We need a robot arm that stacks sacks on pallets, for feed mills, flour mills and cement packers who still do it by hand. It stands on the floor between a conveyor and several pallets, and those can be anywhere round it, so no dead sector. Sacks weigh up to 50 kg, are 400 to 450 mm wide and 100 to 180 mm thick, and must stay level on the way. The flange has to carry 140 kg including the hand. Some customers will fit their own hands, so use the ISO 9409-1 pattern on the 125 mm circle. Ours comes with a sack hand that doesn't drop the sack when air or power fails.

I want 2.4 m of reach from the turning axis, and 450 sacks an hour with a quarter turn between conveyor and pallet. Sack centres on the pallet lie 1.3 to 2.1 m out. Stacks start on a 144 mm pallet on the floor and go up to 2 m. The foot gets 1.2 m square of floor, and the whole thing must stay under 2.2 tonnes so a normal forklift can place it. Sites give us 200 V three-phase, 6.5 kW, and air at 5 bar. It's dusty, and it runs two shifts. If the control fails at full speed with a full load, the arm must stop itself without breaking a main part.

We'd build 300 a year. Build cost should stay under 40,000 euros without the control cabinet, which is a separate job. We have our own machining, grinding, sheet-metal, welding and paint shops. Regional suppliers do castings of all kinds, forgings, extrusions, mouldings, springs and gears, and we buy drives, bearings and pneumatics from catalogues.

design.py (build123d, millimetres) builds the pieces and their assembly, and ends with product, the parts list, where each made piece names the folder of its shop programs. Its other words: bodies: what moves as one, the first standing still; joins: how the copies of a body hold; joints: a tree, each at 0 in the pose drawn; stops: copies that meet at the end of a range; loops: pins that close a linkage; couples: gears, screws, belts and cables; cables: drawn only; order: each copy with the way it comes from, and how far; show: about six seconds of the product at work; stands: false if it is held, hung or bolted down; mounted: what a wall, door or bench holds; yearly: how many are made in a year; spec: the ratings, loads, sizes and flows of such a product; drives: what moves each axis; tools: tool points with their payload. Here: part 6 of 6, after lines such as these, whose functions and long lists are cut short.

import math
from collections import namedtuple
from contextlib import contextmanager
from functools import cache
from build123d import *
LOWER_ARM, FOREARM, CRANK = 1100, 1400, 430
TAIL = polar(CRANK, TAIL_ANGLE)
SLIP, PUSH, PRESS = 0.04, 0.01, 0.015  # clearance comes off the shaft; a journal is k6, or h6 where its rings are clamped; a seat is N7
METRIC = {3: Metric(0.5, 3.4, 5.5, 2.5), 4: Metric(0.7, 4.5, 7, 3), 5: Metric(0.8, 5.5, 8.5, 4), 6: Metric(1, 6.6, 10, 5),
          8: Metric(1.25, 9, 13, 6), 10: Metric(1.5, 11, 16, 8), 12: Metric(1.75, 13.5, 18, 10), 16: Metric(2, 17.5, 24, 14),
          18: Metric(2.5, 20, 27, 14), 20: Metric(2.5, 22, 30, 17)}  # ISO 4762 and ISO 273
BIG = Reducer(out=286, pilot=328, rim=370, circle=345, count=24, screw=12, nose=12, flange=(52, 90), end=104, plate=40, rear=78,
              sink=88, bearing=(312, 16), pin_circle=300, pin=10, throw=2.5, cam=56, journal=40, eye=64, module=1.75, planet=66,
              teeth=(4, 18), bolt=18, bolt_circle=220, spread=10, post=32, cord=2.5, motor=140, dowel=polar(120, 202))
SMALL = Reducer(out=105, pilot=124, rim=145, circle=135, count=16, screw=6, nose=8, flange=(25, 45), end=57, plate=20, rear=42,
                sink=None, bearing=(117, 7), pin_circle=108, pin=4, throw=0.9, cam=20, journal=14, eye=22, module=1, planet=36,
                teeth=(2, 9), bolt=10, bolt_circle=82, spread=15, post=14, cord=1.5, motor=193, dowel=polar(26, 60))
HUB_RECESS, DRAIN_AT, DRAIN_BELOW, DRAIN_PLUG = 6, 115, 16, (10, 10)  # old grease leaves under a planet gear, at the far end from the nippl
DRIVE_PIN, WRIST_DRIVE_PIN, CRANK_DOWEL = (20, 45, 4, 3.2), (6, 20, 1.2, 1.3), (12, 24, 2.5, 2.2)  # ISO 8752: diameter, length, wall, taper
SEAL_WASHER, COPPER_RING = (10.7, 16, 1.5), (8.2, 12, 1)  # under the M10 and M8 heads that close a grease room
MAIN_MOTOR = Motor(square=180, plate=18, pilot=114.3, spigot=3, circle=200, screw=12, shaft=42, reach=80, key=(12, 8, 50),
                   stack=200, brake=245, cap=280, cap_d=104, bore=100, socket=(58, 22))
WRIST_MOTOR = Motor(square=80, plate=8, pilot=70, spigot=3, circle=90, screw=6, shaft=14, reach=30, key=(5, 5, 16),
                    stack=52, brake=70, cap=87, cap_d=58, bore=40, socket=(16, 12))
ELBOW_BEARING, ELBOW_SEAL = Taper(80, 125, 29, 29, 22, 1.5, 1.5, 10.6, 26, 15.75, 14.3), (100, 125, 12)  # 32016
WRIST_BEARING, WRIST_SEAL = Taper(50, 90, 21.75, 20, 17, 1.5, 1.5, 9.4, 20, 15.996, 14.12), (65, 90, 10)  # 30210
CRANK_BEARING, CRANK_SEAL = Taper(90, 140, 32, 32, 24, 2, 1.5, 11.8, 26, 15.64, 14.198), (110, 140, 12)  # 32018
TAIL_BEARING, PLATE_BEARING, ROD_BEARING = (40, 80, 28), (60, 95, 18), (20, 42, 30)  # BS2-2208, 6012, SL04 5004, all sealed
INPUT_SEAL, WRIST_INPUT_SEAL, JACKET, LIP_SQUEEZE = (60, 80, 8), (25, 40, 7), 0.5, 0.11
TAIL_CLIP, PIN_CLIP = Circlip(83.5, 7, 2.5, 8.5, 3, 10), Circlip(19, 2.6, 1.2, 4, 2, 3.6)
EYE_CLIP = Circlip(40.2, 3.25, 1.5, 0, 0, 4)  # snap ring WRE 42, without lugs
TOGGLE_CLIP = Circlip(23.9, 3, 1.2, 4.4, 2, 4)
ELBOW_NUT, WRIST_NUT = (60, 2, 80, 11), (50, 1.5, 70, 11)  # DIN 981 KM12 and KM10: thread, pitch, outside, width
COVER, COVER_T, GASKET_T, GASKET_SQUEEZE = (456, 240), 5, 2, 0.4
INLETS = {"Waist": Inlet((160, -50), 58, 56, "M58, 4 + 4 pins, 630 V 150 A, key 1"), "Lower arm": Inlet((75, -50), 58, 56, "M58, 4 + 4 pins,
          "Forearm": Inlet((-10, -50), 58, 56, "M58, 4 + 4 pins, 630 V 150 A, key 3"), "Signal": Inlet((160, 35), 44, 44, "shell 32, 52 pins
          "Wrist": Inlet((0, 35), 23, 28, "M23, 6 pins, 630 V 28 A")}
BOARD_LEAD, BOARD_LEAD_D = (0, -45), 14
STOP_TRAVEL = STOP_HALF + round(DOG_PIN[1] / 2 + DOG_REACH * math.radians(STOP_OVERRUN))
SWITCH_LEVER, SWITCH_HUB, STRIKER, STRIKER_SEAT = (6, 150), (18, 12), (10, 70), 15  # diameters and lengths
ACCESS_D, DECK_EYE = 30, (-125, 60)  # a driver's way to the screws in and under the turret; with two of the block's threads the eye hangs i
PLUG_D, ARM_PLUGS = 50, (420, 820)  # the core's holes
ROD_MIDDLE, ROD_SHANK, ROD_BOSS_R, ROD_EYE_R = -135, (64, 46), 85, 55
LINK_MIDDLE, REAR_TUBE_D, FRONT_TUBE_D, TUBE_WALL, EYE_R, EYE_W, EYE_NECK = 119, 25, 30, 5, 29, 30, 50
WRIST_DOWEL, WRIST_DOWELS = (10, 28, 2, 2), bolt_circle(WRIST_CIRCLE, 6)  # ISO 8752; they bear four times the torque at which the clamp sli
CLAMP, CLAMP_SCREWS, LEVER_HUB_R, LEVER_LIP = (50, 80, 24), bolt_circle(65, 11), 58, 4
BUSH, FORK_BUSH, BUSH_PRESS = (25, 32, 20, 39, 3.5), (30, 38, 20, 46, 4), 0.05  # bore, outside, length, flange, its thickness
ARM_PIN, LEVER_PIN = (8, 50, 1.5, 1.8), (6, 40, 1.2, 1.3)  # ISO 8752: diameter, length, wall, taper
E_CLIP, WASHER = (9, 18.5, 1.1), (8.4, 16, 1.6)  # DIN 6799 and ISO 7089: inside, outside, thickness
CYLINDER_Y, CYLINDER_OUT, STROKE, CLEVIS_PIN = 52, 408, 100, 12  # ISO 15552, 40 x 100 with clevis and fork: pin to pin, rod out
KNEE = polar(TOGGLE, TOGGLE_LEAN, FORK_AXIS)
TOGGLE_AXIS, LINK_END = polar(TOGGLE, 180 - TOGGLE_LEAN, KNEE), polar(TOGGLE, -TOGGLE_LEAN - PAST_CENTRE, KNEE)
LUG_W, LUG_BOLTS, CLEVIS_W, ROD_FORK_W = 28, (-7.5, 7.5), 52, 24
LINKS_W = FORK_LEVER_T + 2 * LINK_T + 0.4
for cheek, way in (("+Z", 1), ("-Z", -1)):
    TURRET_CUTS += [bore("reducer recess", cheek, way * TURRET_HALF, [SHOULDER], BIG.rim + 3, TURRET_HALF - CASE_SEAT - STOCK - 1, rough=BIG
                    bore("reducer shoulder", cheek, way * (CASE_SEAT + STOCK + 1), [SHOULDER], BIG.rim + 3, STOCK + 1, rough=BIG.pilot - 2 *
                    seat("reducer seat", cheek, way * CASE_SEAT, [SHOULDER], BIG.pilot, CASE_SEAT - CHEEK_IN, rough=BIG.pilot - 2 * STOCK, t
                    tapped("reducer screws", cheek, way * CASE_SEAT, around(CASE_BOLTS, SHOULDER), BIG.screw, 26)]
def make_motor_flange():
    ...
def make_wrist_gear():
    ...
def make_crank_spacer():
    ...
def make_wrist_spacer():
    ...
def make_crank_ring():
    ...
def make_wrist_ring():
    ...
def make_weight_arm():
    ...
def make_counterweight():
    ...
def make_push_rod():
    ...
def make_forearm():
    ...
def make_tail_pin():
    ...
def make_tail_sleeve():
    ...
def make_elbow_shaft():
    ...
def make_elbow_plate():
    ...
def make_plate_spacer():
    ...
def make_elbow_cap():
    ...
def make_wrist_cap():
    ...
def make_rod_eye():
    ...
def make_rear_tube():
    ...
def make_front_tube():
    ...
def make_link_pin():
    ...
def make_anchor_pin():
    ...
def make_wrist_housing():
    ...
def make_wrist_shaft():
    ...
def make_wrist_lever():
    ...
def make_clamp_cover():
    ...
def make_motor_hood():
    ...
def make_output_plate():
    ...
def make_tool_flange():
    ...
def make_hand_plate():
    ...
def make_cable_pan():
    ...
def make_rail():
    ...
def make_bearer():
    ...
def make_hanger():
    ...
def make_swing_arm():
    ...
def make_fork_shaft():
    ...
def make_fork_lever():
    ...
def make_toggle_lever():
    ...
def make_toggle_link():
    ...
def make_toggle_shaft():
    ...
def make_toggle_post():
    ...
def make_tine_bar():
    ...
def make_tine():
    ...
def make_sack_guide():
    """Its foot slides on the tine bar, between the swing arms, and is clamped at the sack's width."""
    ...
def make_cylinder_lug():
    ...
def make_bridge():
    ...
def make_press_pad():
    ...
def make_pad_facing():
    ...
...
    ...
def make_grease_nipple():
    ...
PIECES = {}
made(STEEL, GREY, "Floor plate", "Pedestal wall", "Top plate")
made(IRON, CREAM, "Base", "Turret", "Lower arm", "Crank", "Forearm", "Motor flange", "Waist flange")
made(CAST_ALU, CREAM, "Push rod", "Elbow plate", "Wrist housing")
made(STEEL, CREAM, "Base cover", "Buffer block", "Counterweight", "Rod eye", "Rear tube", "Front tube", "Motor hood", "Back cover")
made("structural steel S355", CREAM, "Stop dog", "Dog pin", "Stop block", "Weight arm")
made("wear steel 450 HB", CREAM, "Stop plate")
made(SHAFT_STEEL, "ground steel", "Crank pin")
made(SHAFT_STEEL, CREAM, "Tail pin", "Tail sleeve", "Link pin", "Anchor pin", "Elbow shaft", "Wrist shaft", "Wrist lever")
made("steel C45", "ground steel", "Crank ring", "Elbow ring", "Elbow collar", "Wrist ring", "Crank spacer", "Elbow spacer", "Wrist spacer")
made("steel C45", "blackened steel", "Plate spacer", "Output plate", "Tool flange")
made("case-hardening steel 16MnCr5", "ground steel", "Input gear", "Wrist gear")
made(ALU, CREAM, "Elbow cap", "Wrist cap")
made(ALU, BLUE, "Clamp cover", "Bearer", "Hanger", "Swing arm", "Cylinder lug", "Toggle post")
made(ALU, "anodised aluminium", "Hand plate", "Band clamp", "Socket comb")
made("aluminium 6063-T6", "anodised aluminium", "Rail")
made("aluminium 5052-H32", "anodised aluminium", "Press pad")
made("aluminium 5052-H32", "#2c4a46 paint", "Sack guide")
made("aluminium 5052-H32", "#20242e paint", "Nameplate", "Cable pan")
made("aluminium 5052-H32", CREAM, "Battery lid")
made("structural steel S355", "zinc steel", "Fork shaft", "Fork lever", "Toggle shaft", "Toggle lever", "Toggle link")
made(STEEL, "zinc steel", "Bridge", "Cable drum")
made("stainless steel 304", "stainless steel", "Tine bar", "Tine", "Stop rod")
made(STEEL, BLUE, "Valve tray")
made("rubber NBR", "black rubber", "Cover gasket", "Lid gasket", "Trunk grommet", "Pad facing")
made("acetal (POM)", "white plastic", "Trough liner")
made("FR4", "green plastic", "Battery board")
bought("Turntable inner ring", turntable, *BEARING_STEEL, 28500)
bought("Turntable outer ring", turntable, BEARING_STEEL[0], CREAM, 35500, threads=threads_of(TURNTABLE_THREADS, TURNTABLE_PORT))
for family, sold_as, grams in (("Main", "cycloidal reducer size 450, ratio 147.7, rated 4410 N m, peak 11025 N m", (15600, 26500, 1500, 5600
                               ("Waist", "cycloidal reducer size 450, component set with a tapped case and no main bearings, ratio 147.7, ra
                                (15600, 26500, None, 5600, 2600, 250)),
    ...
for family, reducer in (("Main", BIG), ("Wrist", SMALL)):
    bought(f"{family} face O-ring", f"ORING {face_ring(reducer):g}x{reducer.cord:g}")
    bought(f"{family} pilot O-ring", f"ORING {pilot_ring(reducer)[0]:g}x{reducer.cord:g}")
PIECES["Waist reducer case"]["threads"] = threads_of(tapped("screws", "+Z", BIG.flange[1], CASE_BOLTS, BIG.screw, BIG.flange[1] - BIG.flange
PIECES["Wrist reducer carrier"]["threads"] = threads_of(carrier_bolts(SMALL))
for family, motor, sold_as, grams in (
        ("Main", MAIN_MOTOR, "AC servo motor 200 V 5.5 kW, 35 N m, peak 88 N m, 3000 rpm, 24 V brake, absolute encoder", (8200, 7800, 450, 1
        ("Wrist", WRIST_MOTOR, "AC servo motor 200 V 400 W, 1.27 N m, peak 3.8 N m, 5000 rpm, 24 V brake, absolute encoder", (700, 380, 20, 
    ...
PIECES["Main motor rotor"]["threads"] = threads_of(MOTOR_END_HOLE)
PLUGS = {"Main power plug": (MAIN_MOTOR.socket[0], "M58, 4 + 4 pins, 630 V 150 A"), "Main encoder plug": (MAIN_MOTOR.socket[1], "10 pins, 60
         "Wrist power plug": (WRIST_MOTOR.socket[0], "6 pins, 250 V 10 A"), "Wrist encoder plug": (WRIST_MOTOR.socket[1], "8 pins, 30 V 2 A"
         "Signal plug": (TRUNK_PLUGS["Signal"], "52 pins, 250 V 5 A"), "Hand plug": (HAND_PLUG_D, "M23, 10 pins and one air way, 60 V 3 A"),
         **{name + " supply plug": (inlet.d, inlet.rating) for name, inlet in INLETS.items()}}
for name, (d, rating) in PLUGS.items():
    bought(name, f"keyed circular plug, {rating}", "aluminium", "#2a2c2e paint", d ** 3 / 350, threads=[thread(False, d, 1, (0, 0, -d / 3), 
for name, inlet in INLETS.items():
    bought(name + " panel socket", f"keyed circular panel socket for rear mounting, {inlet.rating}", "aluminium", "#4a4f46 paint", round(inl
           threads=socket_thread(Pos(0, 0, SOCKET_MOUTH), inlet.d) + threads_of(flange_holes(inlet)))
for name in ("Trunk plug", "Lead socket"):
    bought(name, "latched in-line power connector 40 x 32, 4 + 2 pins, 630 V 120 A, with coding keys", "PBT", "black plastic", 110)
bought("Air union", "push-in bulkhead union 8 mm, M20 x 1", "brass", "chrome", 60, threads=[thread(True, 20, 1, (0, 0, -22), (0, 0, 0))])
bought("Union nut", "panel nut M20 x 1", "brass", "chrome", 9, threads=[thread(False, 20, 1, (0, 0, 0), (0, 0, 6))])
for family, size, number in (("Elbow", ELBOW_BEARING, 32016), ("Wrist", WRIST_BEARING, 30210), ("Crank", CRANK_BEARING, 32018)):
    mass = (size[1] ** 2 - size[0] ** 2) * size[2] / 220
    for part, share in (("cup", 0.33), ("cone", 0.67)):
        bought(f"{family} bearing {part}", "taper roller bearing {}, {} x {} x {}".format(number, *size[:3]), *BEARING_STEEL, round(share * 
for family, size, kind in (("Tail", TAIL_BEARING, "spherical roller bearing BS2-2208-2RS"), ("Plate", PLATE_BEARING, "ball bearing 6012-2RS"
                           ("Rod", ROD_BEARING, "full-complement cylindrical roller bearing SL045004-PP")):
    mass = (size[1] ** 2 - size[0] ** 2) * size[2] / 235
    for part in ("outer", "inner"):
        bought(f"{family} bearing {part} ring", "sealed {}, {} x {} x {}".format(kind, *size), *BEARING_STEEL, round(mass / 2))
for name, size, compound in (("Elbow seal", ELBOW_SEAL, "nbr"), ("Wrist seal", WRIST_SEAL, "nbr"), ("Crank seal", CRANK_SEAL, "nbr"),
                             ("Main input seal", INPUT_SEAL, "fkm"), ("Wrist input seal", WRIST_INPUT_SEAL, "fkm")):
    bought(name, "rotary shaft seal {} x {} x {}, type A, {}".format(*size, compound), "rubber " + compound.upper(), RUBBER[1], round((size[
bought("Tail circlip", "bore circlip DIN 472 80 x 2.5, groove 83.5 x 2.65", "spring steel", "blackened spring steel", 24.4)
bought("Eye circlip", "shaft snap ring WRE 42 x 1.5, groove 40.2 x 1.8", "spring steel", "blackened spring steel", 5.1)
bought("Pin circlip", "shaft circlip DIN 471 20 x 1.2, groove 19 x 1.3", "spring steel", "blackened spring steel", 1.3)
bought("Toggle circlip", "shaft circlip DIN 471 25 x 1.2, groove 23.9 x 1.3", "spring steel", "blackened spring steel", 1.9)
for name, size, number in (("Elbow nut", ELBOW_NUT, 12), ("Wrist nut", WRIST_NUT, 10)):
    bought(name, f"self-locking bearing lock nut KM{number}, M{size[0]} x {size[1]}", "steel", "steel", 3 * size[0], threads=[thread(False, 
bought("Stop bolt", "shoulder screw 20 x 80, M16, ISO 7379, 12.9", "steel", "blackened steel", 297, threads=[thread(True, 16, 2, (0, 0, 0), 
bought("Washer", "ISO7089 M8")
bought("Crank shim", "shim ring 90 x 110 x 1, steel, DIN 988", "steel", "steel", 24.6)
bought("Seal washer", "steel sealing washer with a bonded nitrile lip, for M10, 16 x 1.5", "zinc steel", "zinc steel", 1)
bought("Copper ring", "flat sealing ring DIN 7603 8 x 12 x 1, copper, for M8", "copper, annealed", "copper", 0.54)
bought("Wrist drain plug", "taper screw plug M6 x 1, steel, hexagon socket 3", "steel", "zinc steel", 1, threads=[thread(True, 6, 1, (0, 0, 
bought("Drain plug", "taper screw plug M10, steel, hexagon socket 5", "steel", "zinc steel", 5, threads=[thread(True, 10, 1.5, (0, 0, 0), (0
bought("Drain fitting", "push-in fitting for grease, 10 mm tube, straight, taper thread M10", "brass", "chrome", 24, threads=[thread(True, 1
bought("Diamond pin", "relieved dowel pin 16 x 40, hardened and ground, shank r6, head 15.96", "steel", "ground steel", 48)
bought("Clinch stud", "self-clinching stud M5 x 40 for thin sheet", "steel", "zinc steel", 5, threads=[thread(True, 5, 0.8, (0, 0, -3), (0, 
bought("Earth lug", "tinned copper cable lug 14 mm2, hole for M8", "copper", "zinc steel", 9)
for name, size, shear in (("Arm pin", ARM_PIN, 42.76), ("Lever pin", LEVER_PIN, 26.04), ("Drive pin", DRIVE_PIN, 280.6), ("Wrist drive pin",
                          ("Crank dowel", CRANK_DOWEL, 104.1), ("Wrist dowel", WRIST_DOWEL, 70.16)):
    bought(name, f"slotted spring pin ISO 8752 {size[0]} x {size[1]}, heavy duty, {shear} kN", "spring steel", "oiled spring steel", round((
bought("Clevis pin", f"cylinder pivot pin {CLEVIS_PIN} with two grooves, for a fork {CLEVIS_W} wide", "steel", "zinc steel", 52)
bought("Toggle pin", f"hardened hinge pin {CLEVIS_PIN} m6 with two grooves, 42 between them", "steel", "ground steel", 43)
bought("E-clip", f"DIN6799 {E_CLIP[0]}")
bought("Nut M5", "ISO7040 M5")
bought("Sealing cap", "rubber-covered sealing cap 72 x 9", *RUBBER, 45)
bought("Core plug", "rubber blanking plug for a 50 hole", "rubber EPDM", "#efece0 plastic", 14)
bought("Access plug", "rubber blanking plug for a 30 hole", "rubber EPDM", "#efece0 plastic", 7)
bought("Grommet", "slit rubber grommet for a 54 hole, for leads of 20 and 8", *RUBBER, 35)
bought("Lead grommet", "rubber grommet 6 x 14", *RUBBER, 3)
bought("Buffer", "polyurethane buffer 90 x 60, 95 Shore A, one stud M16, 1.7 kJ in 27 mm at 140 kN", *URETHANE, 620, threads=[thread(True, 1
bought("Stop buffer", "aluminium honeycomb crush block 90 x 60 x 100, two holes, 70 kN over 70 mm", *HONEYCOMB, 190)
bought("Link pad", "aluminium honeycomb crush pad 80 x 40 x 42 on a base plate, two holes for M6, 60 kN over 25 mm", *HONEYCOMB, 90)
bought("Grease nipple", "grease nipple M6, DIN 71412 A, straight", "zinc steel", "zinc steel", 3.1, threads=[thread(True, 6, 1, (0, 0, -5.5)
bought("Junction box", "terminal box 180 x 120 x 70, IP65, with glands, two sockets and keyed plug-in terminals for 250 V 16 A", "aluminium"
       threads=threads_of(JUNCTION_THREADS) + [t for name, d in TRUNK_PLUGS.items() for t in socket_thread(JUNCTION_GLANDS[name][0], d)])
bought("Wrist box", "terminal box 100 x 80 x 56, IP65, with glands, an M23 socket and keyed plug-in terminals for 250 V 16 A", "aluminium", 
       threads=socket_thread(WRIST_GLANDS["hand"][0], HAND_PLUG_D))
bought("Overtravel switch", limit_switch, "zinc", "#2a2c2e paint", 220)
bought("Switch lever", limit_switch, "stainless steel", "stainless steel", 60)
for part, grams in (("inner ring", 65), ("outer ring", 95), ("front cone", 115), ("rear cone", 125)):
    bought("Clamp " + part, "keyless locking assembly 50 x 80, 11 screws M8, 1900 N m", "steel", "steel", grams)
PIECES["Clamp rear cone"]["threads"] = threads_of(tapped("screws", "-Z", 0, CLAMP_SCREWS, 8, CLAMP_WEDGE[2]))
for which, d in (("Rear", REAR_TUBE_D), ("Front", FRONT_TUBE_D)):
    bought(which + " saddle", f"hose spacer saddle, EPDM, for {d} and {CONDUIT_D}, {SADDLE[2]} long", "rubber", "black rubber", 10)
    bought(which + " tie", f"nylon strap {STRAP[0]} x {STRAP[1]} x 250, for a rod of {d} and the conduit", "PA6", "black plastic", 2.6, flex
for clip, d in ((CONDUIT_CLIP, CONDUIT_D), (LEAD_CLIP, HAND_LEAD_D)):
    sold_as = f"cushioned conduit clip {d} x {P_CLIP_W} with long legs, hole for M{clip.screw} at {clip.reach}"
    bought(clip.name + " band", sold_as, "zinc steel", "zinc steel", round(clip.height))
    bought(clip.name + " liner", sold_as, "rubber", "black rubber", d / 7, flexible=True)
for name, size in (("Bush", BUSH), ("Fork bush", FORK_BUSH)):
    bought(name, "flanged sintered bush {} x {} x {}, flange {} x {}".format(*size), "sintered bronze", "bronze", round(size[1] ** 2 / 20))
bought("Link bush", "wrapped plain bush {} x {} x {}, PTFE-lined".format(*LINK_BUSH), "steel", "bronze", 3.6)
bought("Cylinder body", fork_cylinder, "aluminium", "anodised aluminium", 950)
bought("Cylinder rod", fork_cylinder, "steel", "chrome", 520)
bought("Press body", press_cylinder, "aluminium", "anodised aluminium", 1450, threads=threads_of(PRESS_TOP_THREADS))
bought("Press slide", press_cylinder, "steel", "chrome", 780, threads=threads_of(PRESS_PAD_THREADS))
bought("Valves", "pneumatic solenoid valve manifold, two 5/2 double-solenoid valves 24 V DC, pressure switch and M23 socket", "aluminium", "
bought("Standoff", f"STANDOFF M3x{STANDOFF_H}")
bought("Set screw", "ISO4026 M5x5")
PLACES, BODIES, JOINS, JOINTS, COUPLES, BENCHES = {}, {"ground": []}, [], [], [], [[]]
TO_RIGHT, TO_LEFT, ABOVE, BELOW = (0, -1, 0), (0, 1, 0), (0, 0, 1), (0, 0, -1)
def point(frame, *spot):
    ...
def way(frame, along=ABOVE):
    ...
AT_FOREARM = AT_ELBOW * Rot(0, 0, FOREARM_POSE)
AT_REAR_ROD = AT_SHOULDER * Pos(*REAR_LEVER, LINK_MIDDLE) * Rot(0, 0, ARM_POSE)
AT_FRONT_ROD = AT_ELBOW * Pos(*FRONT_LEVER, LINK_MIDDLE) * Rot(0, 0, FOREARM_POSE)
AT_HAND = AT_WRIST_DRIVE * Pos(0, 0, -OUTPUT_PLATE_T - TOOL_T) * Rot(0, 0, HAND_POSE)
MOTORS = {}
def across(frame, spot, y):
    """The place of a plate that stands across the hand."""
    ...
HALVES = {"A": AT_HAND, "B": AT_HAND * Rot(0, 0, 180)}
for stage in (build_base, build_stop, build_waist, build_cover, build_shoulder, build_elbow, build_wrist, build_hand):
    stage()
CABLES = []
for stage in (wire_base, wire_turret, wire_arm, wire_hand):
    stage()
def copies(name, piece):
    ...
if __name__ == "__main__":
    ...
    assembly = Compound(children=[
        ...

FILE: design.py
        *copies("Motor flange", make_motor_flange()),  # Motor flange
        *copies("Push rod", make_push_rod()),  # Push rod
        *copies("Crank ring", make_crank_ring()),  # Crank ring
        *copies("Crank spacer", make_crank_spacer()),  # Crank spacer
        *copies("Weight arm", make_weight_arm()),  # Weight arm
        *copies("Counterweight", make_counterweight()),  # Counterweight
        *copies("Forearm", make_forearm()),  # Forearm
        *copies("Wrist ring", make_wrist_ring()),  # Wrist ring
        *copies("Wrist spacer", make_wrist_spacer()),  # Wrist spacer
        *copies("Elbow shaft", make_elbow_shaft()),  # Elbow shaft
        *copies("Tail pin", make_tail_pin()),  # Tail pin
        *copies("Tail sleeve", make_tail_sleeve()),  # Tail sleeve
        *copies("Elbow plate", make_elbow_plate()),  # Elbow plate
        *copies("Plate spacer", make_plate_spacer()),  # Plate spacer
        *copies("Elbow cap", make_elbow_cap()),  # Elbow cap
        *copies("Rear tube", make_rear_tube()),  # Rear tube
        *copies("Rod eye", make_rod_eye()),  # Rod eye
        *copies("Anchor pin", make_anchor_pin()),  # Anchor pin
        *copies("Link pin", make_link_pin()),  # Link pin
        *copies("Wrist housing", make_wrist_housing()),  # Wrist housing
        *copies("Wrist shaft", make_wrist_shaft()),  # Wrist shaft
        *copies("Wrist gear", make_wrist_gear()),  # Wrist gear
        *copies("Motor hood", make_motor_hood()),  # Motor hood
        *copies("Output plate", make_output_plate()),  # Output plate
        *copies("Tool flange", make_tool_flange()),  # Tool flange
        *copies("Wrist cap", make_wrist_cap()),  # Wrist cap
        *copies("Wrist lever", make_wrist_lever()),  # Wrist lever
        *copies("Front tube", make_front_tube()),  # Front tube
        *copies("Clamp cover", make_clamp_cover()),  # Clamp cover
        *copies("Hand plate", make_hand_plate()),  # Hand plate
        *copies("Cable pan", make_cable_pan()),  # Cable pan
        *copies("Bridge", make_bridge()),  # Bridge
        *copies("Bearer", make_bearer()),  # Bearer
        *copies("Cylinder lug", make_cylinder_lug()),  # Cylinder lug
        *copies("Fork shaft", make_fork_shaft()),  # Fork shaft
        *copies("Fork lever", make_fork_lever()),  # Fork lever
        *copies("Hanger", make_hanger()),  # Hanger
        *copies("Swing arm", make_swing_arm()),  # Swing arm
        *copies("Tine bar", make_tine_bar()),  # Tine bar
        *copies("Tine", make_tine()),  # Tine
        *copies("Sack guide", make_sack_guide()),  # Sack guide
        *copies("Rail", make_rail()),  # Rail
        *copies("Toggle shaft", make_toggle_shaft()),  # Toggle shaft
        *copies("Toggle lever", make_toggle_lever()),  # Toggle lever
        *copies("Toggle post", make_toggle_post()),  # Toggle post
        *copies("Toggle link", make_toggle_link()),  # Toggle link
        *copies("Valve tray", make_valve_tray()),  # Valve tray
        *copies("Press pad", make_press_pad()),  # Press pad
        *copies("Pad facing", make_pad_facing()),  # Pad facing
        *copies("Diamond pin", make_diamond_pin(16, 40)),  # Diamond pin
        *copies("Drain plug", make_set_screw(*DRAIN_PLUG)),  # Drain plug
        *copies("Nut M5", make_nut()),  # Nut M5
        *copies("Earth lug", make_earth_lug()),  # Earth lug
        *copies("Overtravel switch", make_overtravel_switch()),  # Overtravel switch
        *copies("Switch lever", make_switch_lever()),  # Switch lever
        *copies("Drain fitting", make_drain_fitting()),  # Drain fitting
        *copies("Stop buffer", make_stop_buffer()),  # Stop buffer
        *copies("Stop bolt", make_stop_bolt()),  # Stop bolt
        *copies("Waist reducer case", make_reducer_case(BIG, threaded=True)),  # Waist reducer case
        *copies("Waist reducer carrier", make_reducer_carrier(BIG)),  # Waist reducer carrier
        *copies("Waist reducer seal", make_seal(output_seal(BIG), JACKET, LIP_SQUEEZE)),  # Waist reducer seal
        *copies("Waist reducer crankshaft", make_crankshaft(BIG)),  # Waist reducer crankshaft
        *copies("Waist reducer disc A", make_cycloid_disc(BIG, 1)),  # Waist reducer disc A
        *copies("Waist reducer disc B", make_cycloid_disc(BIG, -1)),  # Waist reducer disc B
        *copies("Drive pin", make_spring_pin(DRIVE_PIN)),  # Drive pin
        *copies("Main face O-ring", make_o_ring(face_ring(BIG), BIG.cord)),  # Main face O-ring
        *copies("Main pilot O-ring", make_o_ring(pilot_ring(BIG)[0], BIG.cord)),  # Main pilot O-ring
        *copies("Main input seal", make_seal(INPUT_SEAL)),  # Main input seal
        *copies("Grease nipple", make_grease_nipple()),  # Grease nipple
        *copies("Clinch stud", make_clinch_stud()),  # Clinch stud
        *copies("Turntable inner ring", make_turntable_inner_ring()),  # Turntable inner ring
        *copies("Turntable outer ring", make_turntable_outer_ring()),  # Turntable outer ring
        *copies("Junction box", make_junction_box()),  # Junction box
        *copies("Access plug", make_core_plug(ACCESS_D)),  # Access plug
        *copies("Main motor housing", make_motor_housing(MAIN_MOTOR)),  # Main motor housing
        *copies("Main motor front bearing", make_motor_part(MAIN_MOTOR, "front bearing")),  # Main motor front bearing
        *copies("Main motor stator", make_motor_part(MAIN_MOTOR, "stator")),  # Main motor stator
        *copies("Main motor rear bearing", make_motor_part(MAIN_MOTOR, "rear bearing")),  # Main motor rear bearing
        *copies("Main motor brake", make_motor_part(MAIN_MOTOR, "brake")),  # Main motor brake
        *copies("Main motor encoder", make_motor_part(MAIN_MOTOR, "encoder")),  # Main motor encoder
        *copies("Main motor rotor", make_motor_rotor(MAIN_MOTOR)),  # Main motor rotor
        *copies("Main motor key", make_key(MAIN_MOTOR)),  # Main motor key
        *copies("Copper ring", make_washer(COPPER_RING)),  # Copper ring
        *copies("Main power plug", make_plug(PLUGS["Main power plug"][0])),  # Main power plug
        *copies("Main encoder plug", make_plug(PLUGS["Main encoder plug"][0])),  # Main encoder plug
        *copies("Grommet", make_split_grommet()),  # Grommet
        *copies("Signal plug", make_plug(PLUGS["Signal plug"][0])),  # Signal plug
        *copies("Lead socket", make_coupler(socket=True)),  # Lead socket
        *copies("Trunk plug", make_coupler(socket=False)),  # Trunk plug
        *copies("P-clip band", make_p_clip_band(CONDUIT_CLIP)),  # P-clip band
        *copies("P-clip liner", make_p_clip_liner(CONDUIT_CLIP)),  # P-clip liner
        *copies("Standoff", make_standoff()),  # Standoff
        *copies("Lead grommet", make_grommet(BOARD_LEAD_D, COVER_T)),  # Lead grommet
        *copies("Waist panel socket", make_panel_socket(INLETS["Waist"])),  # Waist panel socket
        *copies("Lower arm panel socket", make_panel_socket(INLETS["Lower arm"])),  # Lower arm panel socket
        *copies("Forearm panel socket", make_panel_socket(INLETS["Forearm"])),  # Forearm panel socket
        *copies("Signal panel socket", make_panel_socket(INLETS["Signal"])),  # Signal panel socket
        *copies("Wrist panel socket", make_panel_socket(INLETS["Wrist"])),  # Wrist panel socket
        *copies("Air union", make_air_union()),  # Air union
        *copies("Union nut", make_union_nut()),  # Union nut
        *copies("Waist supply plug", make_plug(PLUGS["Waist supply plug"][0])),  # Waist supply plug
        *copies("Lower arm supply plug", make_plug(PLUGS["Lower arm supply plug"][0])),  # Lower arm supply plug
        *copies("Forearm supply plug", make_plug(PLUGS["Forearm supply plug"][0])),  # Forearm supply plug
        *copies("Signal supply plug", make_plug(PLUGS["Signal supply plug"][0])),  # Signal supply plug
        *copies("Wrist supply plug", make_plug(PLUGS["Wrist supply plug"][0])),  # Wrist supply plug
        *copies("Buffer", make_buffer()),  # Buffer
        *copies("Main reducer case", make_reducer_case(BIG)),  # Main reducer case
        *copies("Main reducer carrier", make_reducer_carrier(BIG)),  # Main reducer carrier
        *copies("Main reducer seal", make_seal(output_seal(BIG), JACKET, LIP_SQUEEZE)),  # Main reducer seal
        *copies("Main reducer bearing", make_main_bearing(BIG)),  # Main reducer bearing
        *copies("Main reducer crankshaft", make_crankshaft(BIG)),  # Main reducer crankshaft
        *copies("Main reducer disc A", make_cycloid_disc(BIG, 1)),  # Main reducer disc A
        *copies("Main reducer disc B", make_cycloid_disc(BIG, -1)),  # Main reducer disc B
        *copies("Sealing cap", make_sealing_cap()),  # Sealing cap
        *copies("Core plug", make_core_plug(PLUG_D)),  # Core plug
        *copies("Elbow bearing cup", make_taper_cup(ELBOW_BEARING)),  # Elbow bearing cup
        *copies("Elbow bearing cone", make_taper_cone(ELBOW_BEARING)),  # Elbow bearing cone
        *copies("Elbow seal", make_seal(ELBOW_SEAL)),  # Elbow seal
        *copies("Crank dowel", make_spring_pin(CRANK_DOWEL)),  # Crank dowel
        *copies("Wrist dowel", make_spring_pin(WRIST_DOWEL)),  # Wrist dowel
        *copies("Link pad", make_link_pad()),  # Link pad
        *copies("Crank shim", make_crank_shim()),  # Crank shim
        *copies("Crank bearing cup", make_taper_cup(CRANK_BEARING)),  # Crank bearing cup
        *copies("Crank bearing cone", make_taper_cone(CRANK_BEARING)),  # Crank bearing cone
        *copies("Crank seal", make_seal(CRANK_SEAL, JACKET)),  # Crank seal
        *copies("Tail bearing inner ring", make_inner_ring(TAIL_BEARING)),  # Tail bearing inner ring
        *copies("Tail bearing outer ring", make_outer_ring(TAIL_BEARING)),  # Tail bearing outer ring
        *copies("Tail circlip", make_bore_circlip(TAIL_CLIP)),  # Tail circlip
        *copies("Wrist bearing cup", make_taper_cup(WRIST_BEARING)),  # Wrist bearing cup
        *copies("Wrist bearing cone", make_taper_cone(WRIST_BEARING)),  # Wrist bearing cone
        *copies("Wrist seal", make_seal(WRIST_SEAL)),  # Wrist seal
        *copies("Plate bearing inner ring", make_inner_ring(PLATE_BEARING)),  # Plate bearing inner ring
        *copies("Plate bearing outer ring", make_outer_ring(PLATE_BEARING)),  # Plate bearing outer ring
        *copies("Elbow nut", make_lock_nut(ELBOW_NUT)),  # Elbow nut
        *copies("Rod bearing inner ring", make_inner_ring(ROD_BEARING)),  # Rod bearing inner ring
        *copies("Rod bearing outer ring", make_grooved_outer_ring()),  # Rod bearing outer ring
        *copies("Eye circlip", make_snap_ring(EYE_CLIP)),  # Eye circlip
        *copies("Rear saddle", make_conduit_saddle(REAR_TUBE_D)),  # Rear saddle
        *copies("Rear tie", make_conduit_tie(REAR_TUBE_D)),  # Rear tie
        *copies("Pin circlip", make_shaft_circlip(PIN_CLIP)),  # Pin circlip
        *copies("Wrist reducer case", make_reducer_case(SMALL)),  # Wrist reducer case
        *copies("Wrist reducer carrier", make_reducer_carrier(SMALL)),  # Wrist reducer carrier
        *copies("Wrist reducer seal", make_seal(output_seal(SMALL), JACKET, LIP_SQUEEZE)),  # Wrist reducer seal
        *copies("Wrist reducer bearing", make_main_bearing(SMALL)),  # Wrist reducer bearing
        *copies("Wrist reducer crankshaft", make_crankshaft(SMALL)),  # Wrist reducer crankshaft
        *copies("Wrist reducer disc A", make_cycloid_disc(SMALL, 1)),  # Wrist reducer disc A
        *copies("Wrist reducer disc B", make_cycloid_disc(SMALL, -1)),  # Wrist reducer disc B
        *copies("Wrist drive pin", make_spring_pin(WRIST_DRIVE_PIN)),  # Wrist drive pin
        *copies("Wrist face O-ring", make_o_ring(face_ring(SMALL), SMALL.cord)),  # Wrist face O-ring
        *copies("Wrist pilot O-ring", make_o_ring(pilot_ring(SMALL)[0], SMALL.cord)),  # Wrist pilot O-ring
        *copies("Wrist input seal", make_seal(WRIST_INPUT_SEAL)),  # Wrist input seal
        *copies("Wrist motor housing", make_motor_housing(WRIST_MOTOR)),  # Wrist motor housing
        *copies("Wrist motor front bearing", make_motor_part(WRIST_MOTOR, "front bearing")),  # Wrist motor front bearing
        *copies("Wrist motor stator", make_motor_part(WRIST_MOTOR, "stator")),  # Wrist motor stator
        *copies("Wrist motor rear bearing", make_motor_part(WRIST_MOTOR, "rear bearing")),  # Wrist motor rear bearing

        *copies("Wrist motor brake", make_motor_part(WRIST_MOTOR, "brake")),  # Wrist motor brake
        *copies("Wrist motor encoder", make_motor_part(WRIST_MOTOR, "encoder")),  # Wrist motor encoder
        *copies("Wrist motor rotor", make_motor_rotor(WRIST_MOTOR)),  # Wrist motor rotor
        *copies("Wrist motor key", make_key(WRIST_MOTOR)),  # Wrist motor key
        *copies("Set screw", make_set_screw(5, 5)),  # Set screw
        *copies("Wrist power plug", make_plug(PLUGS["Wrist power plug"][0])),  # Wrist power plug
        *copies("Wrist encoder plug", make_plug(PLUGS["Wrist encoder plug"][0])),  # Wrist encoder plug
        *copies("Wrist box", make_wrist_box()),  # Wrist box
        *copies("Wrist drain plug", make_set_screw(6, 7)),  # Wrist drain plug
        *copies("Seal washer", make_washer(SEAL_WASHER)),  # Seal washer
        *copies("Wrist nut", make_lock_nut(WRIST_NUT)),  # Wrist nut
        *copies("Clamp inner ring", make_clamp_ring(CLAMP[0], 1)),  # Clamp inner ring
        *copies("Clamp outer ring", make_clamp_ring(CLAMP[1], -1)),  # Clamp outer ring
        *copies("Clamp rear cone", make_clamp_cone(8)),  # Clamp rear cone
        *copies("Clamp front cone", make_clamp_cone(METRIC[8].clear)),  # Clamp front cone
        *copies("Front saddle", make_conduit_saddle(FRONT_TUBE_D)),  # Front saddle
        *copies("Front tie", make_conduit_tie(FRONT_TUBE_D)),  # Front tie
        *copies("Lead clip band", make_p_clip_band(LEAD_CLIP)),  # Lead clip band
        *copies("Lead clip liner", make_p_clip_liner(LEAD_CLIP)),  # Lead clip liner
        *copies("Press body", make_press_body()),  # Press body
        *copies("Press slide", make_press_slide()),  # Press slide
        *copies("Link bush", make_link_bush()),  # Link bush
        *copies("Arm pin", make_spring_pin(ARM_PIN)),  # Arm pin
        *copies("Fork bush", make_bush(FORK_BUSH)),  # Fork bush
        *copies("Washer", make_washer(WASHER)),  # Washer
        *copies("Cylinder body", make_cylinder_body()),  # Cylinder body
        *copies("Cylinder rod", make_cylinder_rod()),  # Cylinder rod
        *copies("Clevis pin", make_grooved_pin(CLEVIS_W, SLIP)),  # Clevis pin
        *copies("E-clip", make_e_clip()),  # E-clip
        *copies("Lever pin", make_spring_pin(LEVER_PIN)),  # Lever pin
        *copies("Bush", make_bush(BUSH)),  # Bush
        *copies("Toggle circlip", make_shaft_circlip(TOGGLE_CLIP)),  # Toggle circlip
        *copies("Toggle pin", make_grooved_pin(LINKS_W, 0)),  # Toggle pin
        *copies("Valves", make_valves()),  # Valves
        *copies("Hand plug", make_plug(PLUGS["Hand plug"][0])),  # Hand plug
        *copies("Dowel 10x20", make_dowel(10, 20)),  # Dowel 10x20
        *copies("Dowel 10x70", make_dowel(*STRIKER)),  # Dowel 10x70
        *copies("Dowel 16x40", make_dowel(16, 40)),  # Dowel 16x40
        *copies("Screw M3x8", make_screw(3, 8)),  # Screw M3x8
        *copies("Screw M4x10", make_screw(4, 10)),  # Screw M4x10
        *copies("Screw M5x12", make_screw(5, 12)),  # Screw M5x12
        *copies("Screw M5x16", make_screw(5, 16)),  # Screw M5x16
        *copies("Screw M5x20", make_screw(5, 20)),  # Screw M5x20
        *copies("Screw M5x25", make_screw(5, 25)),  # Screw M5x25
        *copies("Screw M5x40", make_screw(5, 40)),  # Screw M5x40
        *copies("Screw M6x12", make_screw(6, 12)),  # Screw M6x12
        *copies("Screw M6x16", make_screw(6, 16)),  # Screw M6x16
        *copies("Screw M6x20", make_screw(6, 20)),  # Screw M6x20
        *copies("Screw M6x30", make_screw(6, 30)),  # Screw M6x30
        *copies("Screw M6x35", make_screw(6, 35)),  # Screw M6x35
        *copies("Screw M8x16", make_screw(8, 16)),  # Screw M8x16
        *copies("Screw M8x22", make_screw(8, 22)),  # Screw M8x22
        *copies("Screw M8x30", make_screw(8, 30)),  # Screw M8x30
        *copies("Screw M8x40", make_screw(8, 40)),  # Screw M8x40
        *copies("Screw M8x65", make_screw(8, 65)),  # Screw M8x65
        *copies("Screw M8x90", make_screw(8, 90)),  # Screw M8x90
        *copies("Screw M10x25", make_screw(10, 25)),  # Screw M10x25
        *copies("Screw M10x30", make_screw(10, 30)),  # Screw M10x30
        *copies("Screw M12x30", make_screw(12, 30)),  # Screw M12x30
        *copies("Screw M12x35", make_screw(12, 35)),  # Screw M12x35
        *copies("Screw M12x40", make_screw(12, 40)),  # Screw M12x40
        *copies("Screw M12x50", make_screw(12, 50)),  # Screw M12x50
        *copies("Screw M12x55", make_screw(12, 55)),  # Screw M12x55
        *copies("Screw M12x65", make_screw(12, 65)),  # Screw M12x65
        *copies("Screw M12x80", make_screw(12, 80)),  # Screw M12x80
        *copies("Screw M12x90", make_screw(12, 90)),  # Screw M12x90
        *copies("Screw M12x110", make_screw(12, 110)),  # Screw M12x110
        *copies("Screw M16x45", make_screw(16, 45)),  # Screw M16x45
        *copies("Screw M16x110", make_screw(16, 110)),  # Screw M16x110
        *copies("Screw M18x120", make_screw(18, 120)),  # Screw M18x120
        *copies("Screw M20x50", make_screw(20, 50)),  # Screw M20x50
        *copies("Screw M20x120", make_screw(20, 120)),  # Screw M20x120
    ])

EFFICIENCY = 0.8  # of a reducer


def servo(axis, reducer, rated, peak, rpm):
    ratio = ratio_of(reducer)
    return {"joint": axis, "by": MOTORS[axis], "rated": round(rated * ratio * EFFICIENCY), "peak": round(peak * ratio * EFFICIENCY), "speed": round(6 * rpm / ratio), "brake": True}


product = {
    "name": "Four-axis palletizing robot",
    "yearly": 300,
    "pieces": PIECES,
    "bodies": BODIES,
    "joins": JOINS,
    # Each range is the axis's own. The controller also keeps crank and lower arm within LOOP_RANGE, which the link pads back up,
    # and it keeps the hand off turret and floor
    "joints": JOINTS,
    "loops": [{"between": ["push rod", "forearm"], "at": point(AT_FOREARM, *TAIL, ROD_MIDDLE), "axis": TO_LEFT},
              {"between": ["rear rod", "elbow plate"], "at": point(AT_REAR_ROD, LOWER_ARM, 0), "axis": TO_LEFT},
              {"between": ["front rod", "wrist"], "at": point(AT_FRONT_ROD, FOREARM, 0), "axis": TO_LEFT},
              *[{"between": [f"links {letter}", f"{body} {letter}"], "at": point(across(frame, pin, CYLINDER_Y), 0, 0), "axis": way(frame, (0, 1, 0))}
                for letter, frame in HALVES.items() for body, pin in (("piston", KNEE), ("fork", LINK_END))]],
    "couples": COUPLES,
    # The arm's buffers, the link pads and the waist stop lie just past the ends of the ranges, and are met only in a fault.
    "stops": [{"joint": "stop buffer", "at": side * STOP_TRAVEL, "between": [f"Stop plate-{k}", f"Stop block-{k}"]} for k, side in ((1, 1), (2, -1))],
    "drives": [*[servo(axis, BIG, 35, 88, 3000) for axis in ("waist", "lower arm", "forearm")], servo("wrist", SMALL, 1.27, 3.8, 5000),
               *[{"joint": f"fork {letter}", "by": [f"Cylinder body-{k}", f"Cylinder rod-{k}"], "rated": 528, "peak": 628, "speed": 400} for k, letter in enumerate(HALVES, 1)],
               {"joint": "pad", "by": ["Press body-1", "Press slide-1"], "rated": 189, "peak": 245, "speed": 300}],
    # The 140 kg include the hand: this one leaves 75 kg for the sack
    "tools": [{"on": "Tool flange-1", "at": point(AT_HAND, 0, 0, 0), "payload_kg": 140}],
    # The rails come from the controller's cabinet, through five sockets in the base cover, of which no two take the same plug.
    #   200 V three-phase: amplifiers 1 to 3, 42 A each and 110 A peak; amplifier 4, 2.8 A and 8.5 A peak; earth at the lug on the base.
    #   The cabinet's 30 A breaker guards the supply, and each amplifier guards its motor against overload
    #   24 V brakes: relay outputs 1 to 4, 1 A a main brake, 0.3 A at the wrist.   24 V in and out: 1 A.   5 V encoders: 0.6 A.
    #   3.6 V from the fused battery board, 0.4 mA while the cabinet is off, keeps the encoders' counts.   Air: 5 bar at the bulkhead fitting.
    # Waist, lower arm and forearm motors and brakes: amplifiers and relays 1 to 3, each by its own trunk (four single cores of 10 mm2 and a brake pair)
    # from the panel socket to an in-line plug in the turret, and from there by a made-up lead to the motor.
    # Wrist motor and brake: amplifier and relay 4, trunk "Wrist", junction box, "conduit", wrist box, lead "wrist power".
    # Encoders: feedback inputs 1 to 4, trunk "Signal", junction box, each axis's "encoder" lead; the wrist's runs in the conduit.
    # Two valves, three reed switches, pressure switch: outputs 1 to 4, inputs 1 to 4, "Signal", "conduit", lead "hand", which also carries the air.
    # Waist overtravel switch: a lead of four cores, plugged like the battery's into the back of the "Signal" socket. Its two contacts
    # lie in series with the cabinet's stop button, in two channels that drop the amplifiers' contactors and the brake relays.
    # Air: bulkhead fitting, hose "Air", "conduit", lead "hand", manifold, two hoses to each cylinder. Hoses and the drain tube are listed as cables
    # The conduit's bore of 23 holds wrist power (7), wrist encoder (6), the hand's signals (7) and its hose (8).
    "cables": CABLES,
    "order": BENCHES[0],
    "show": [{"move": dict(zip(("waist", "lower arm", "forearm", "wrist", "fork A", "fork B", "pad"), (*arm, forks, forks, pad))), "seconds": seconds}
             for arm, forks, pad, seconds in (((0, 12, 10, -42), STROKE, 0, 1), ((0, 12, 10, -42), 0, 70, 0.5), ((0, -20, -26, -42), 0, 70, 0.9), ((-95, -24, -26, 48), 0, 70, 1.3),
                                              ((-95, 6, -4, 48), 0, 70, 0.7), ((-95, 6, -4, 48), STROKE, 0, 0.4), ((-95, -14, -20, 48), STROKE, 0, 0.5), ((0, 0, 0, 0), 0, 0, 1.3))],
    "stands": False,
    "mounted": ["Floor plate-1"],  # on eight M20 anchors, inside the cell's fence, which is its guard; both are left out
    "spec": {"grams": 1650000, "volts": 200, "watts": 6500, "mates": [["Tool flange-1", "PCD 125"]]},
}
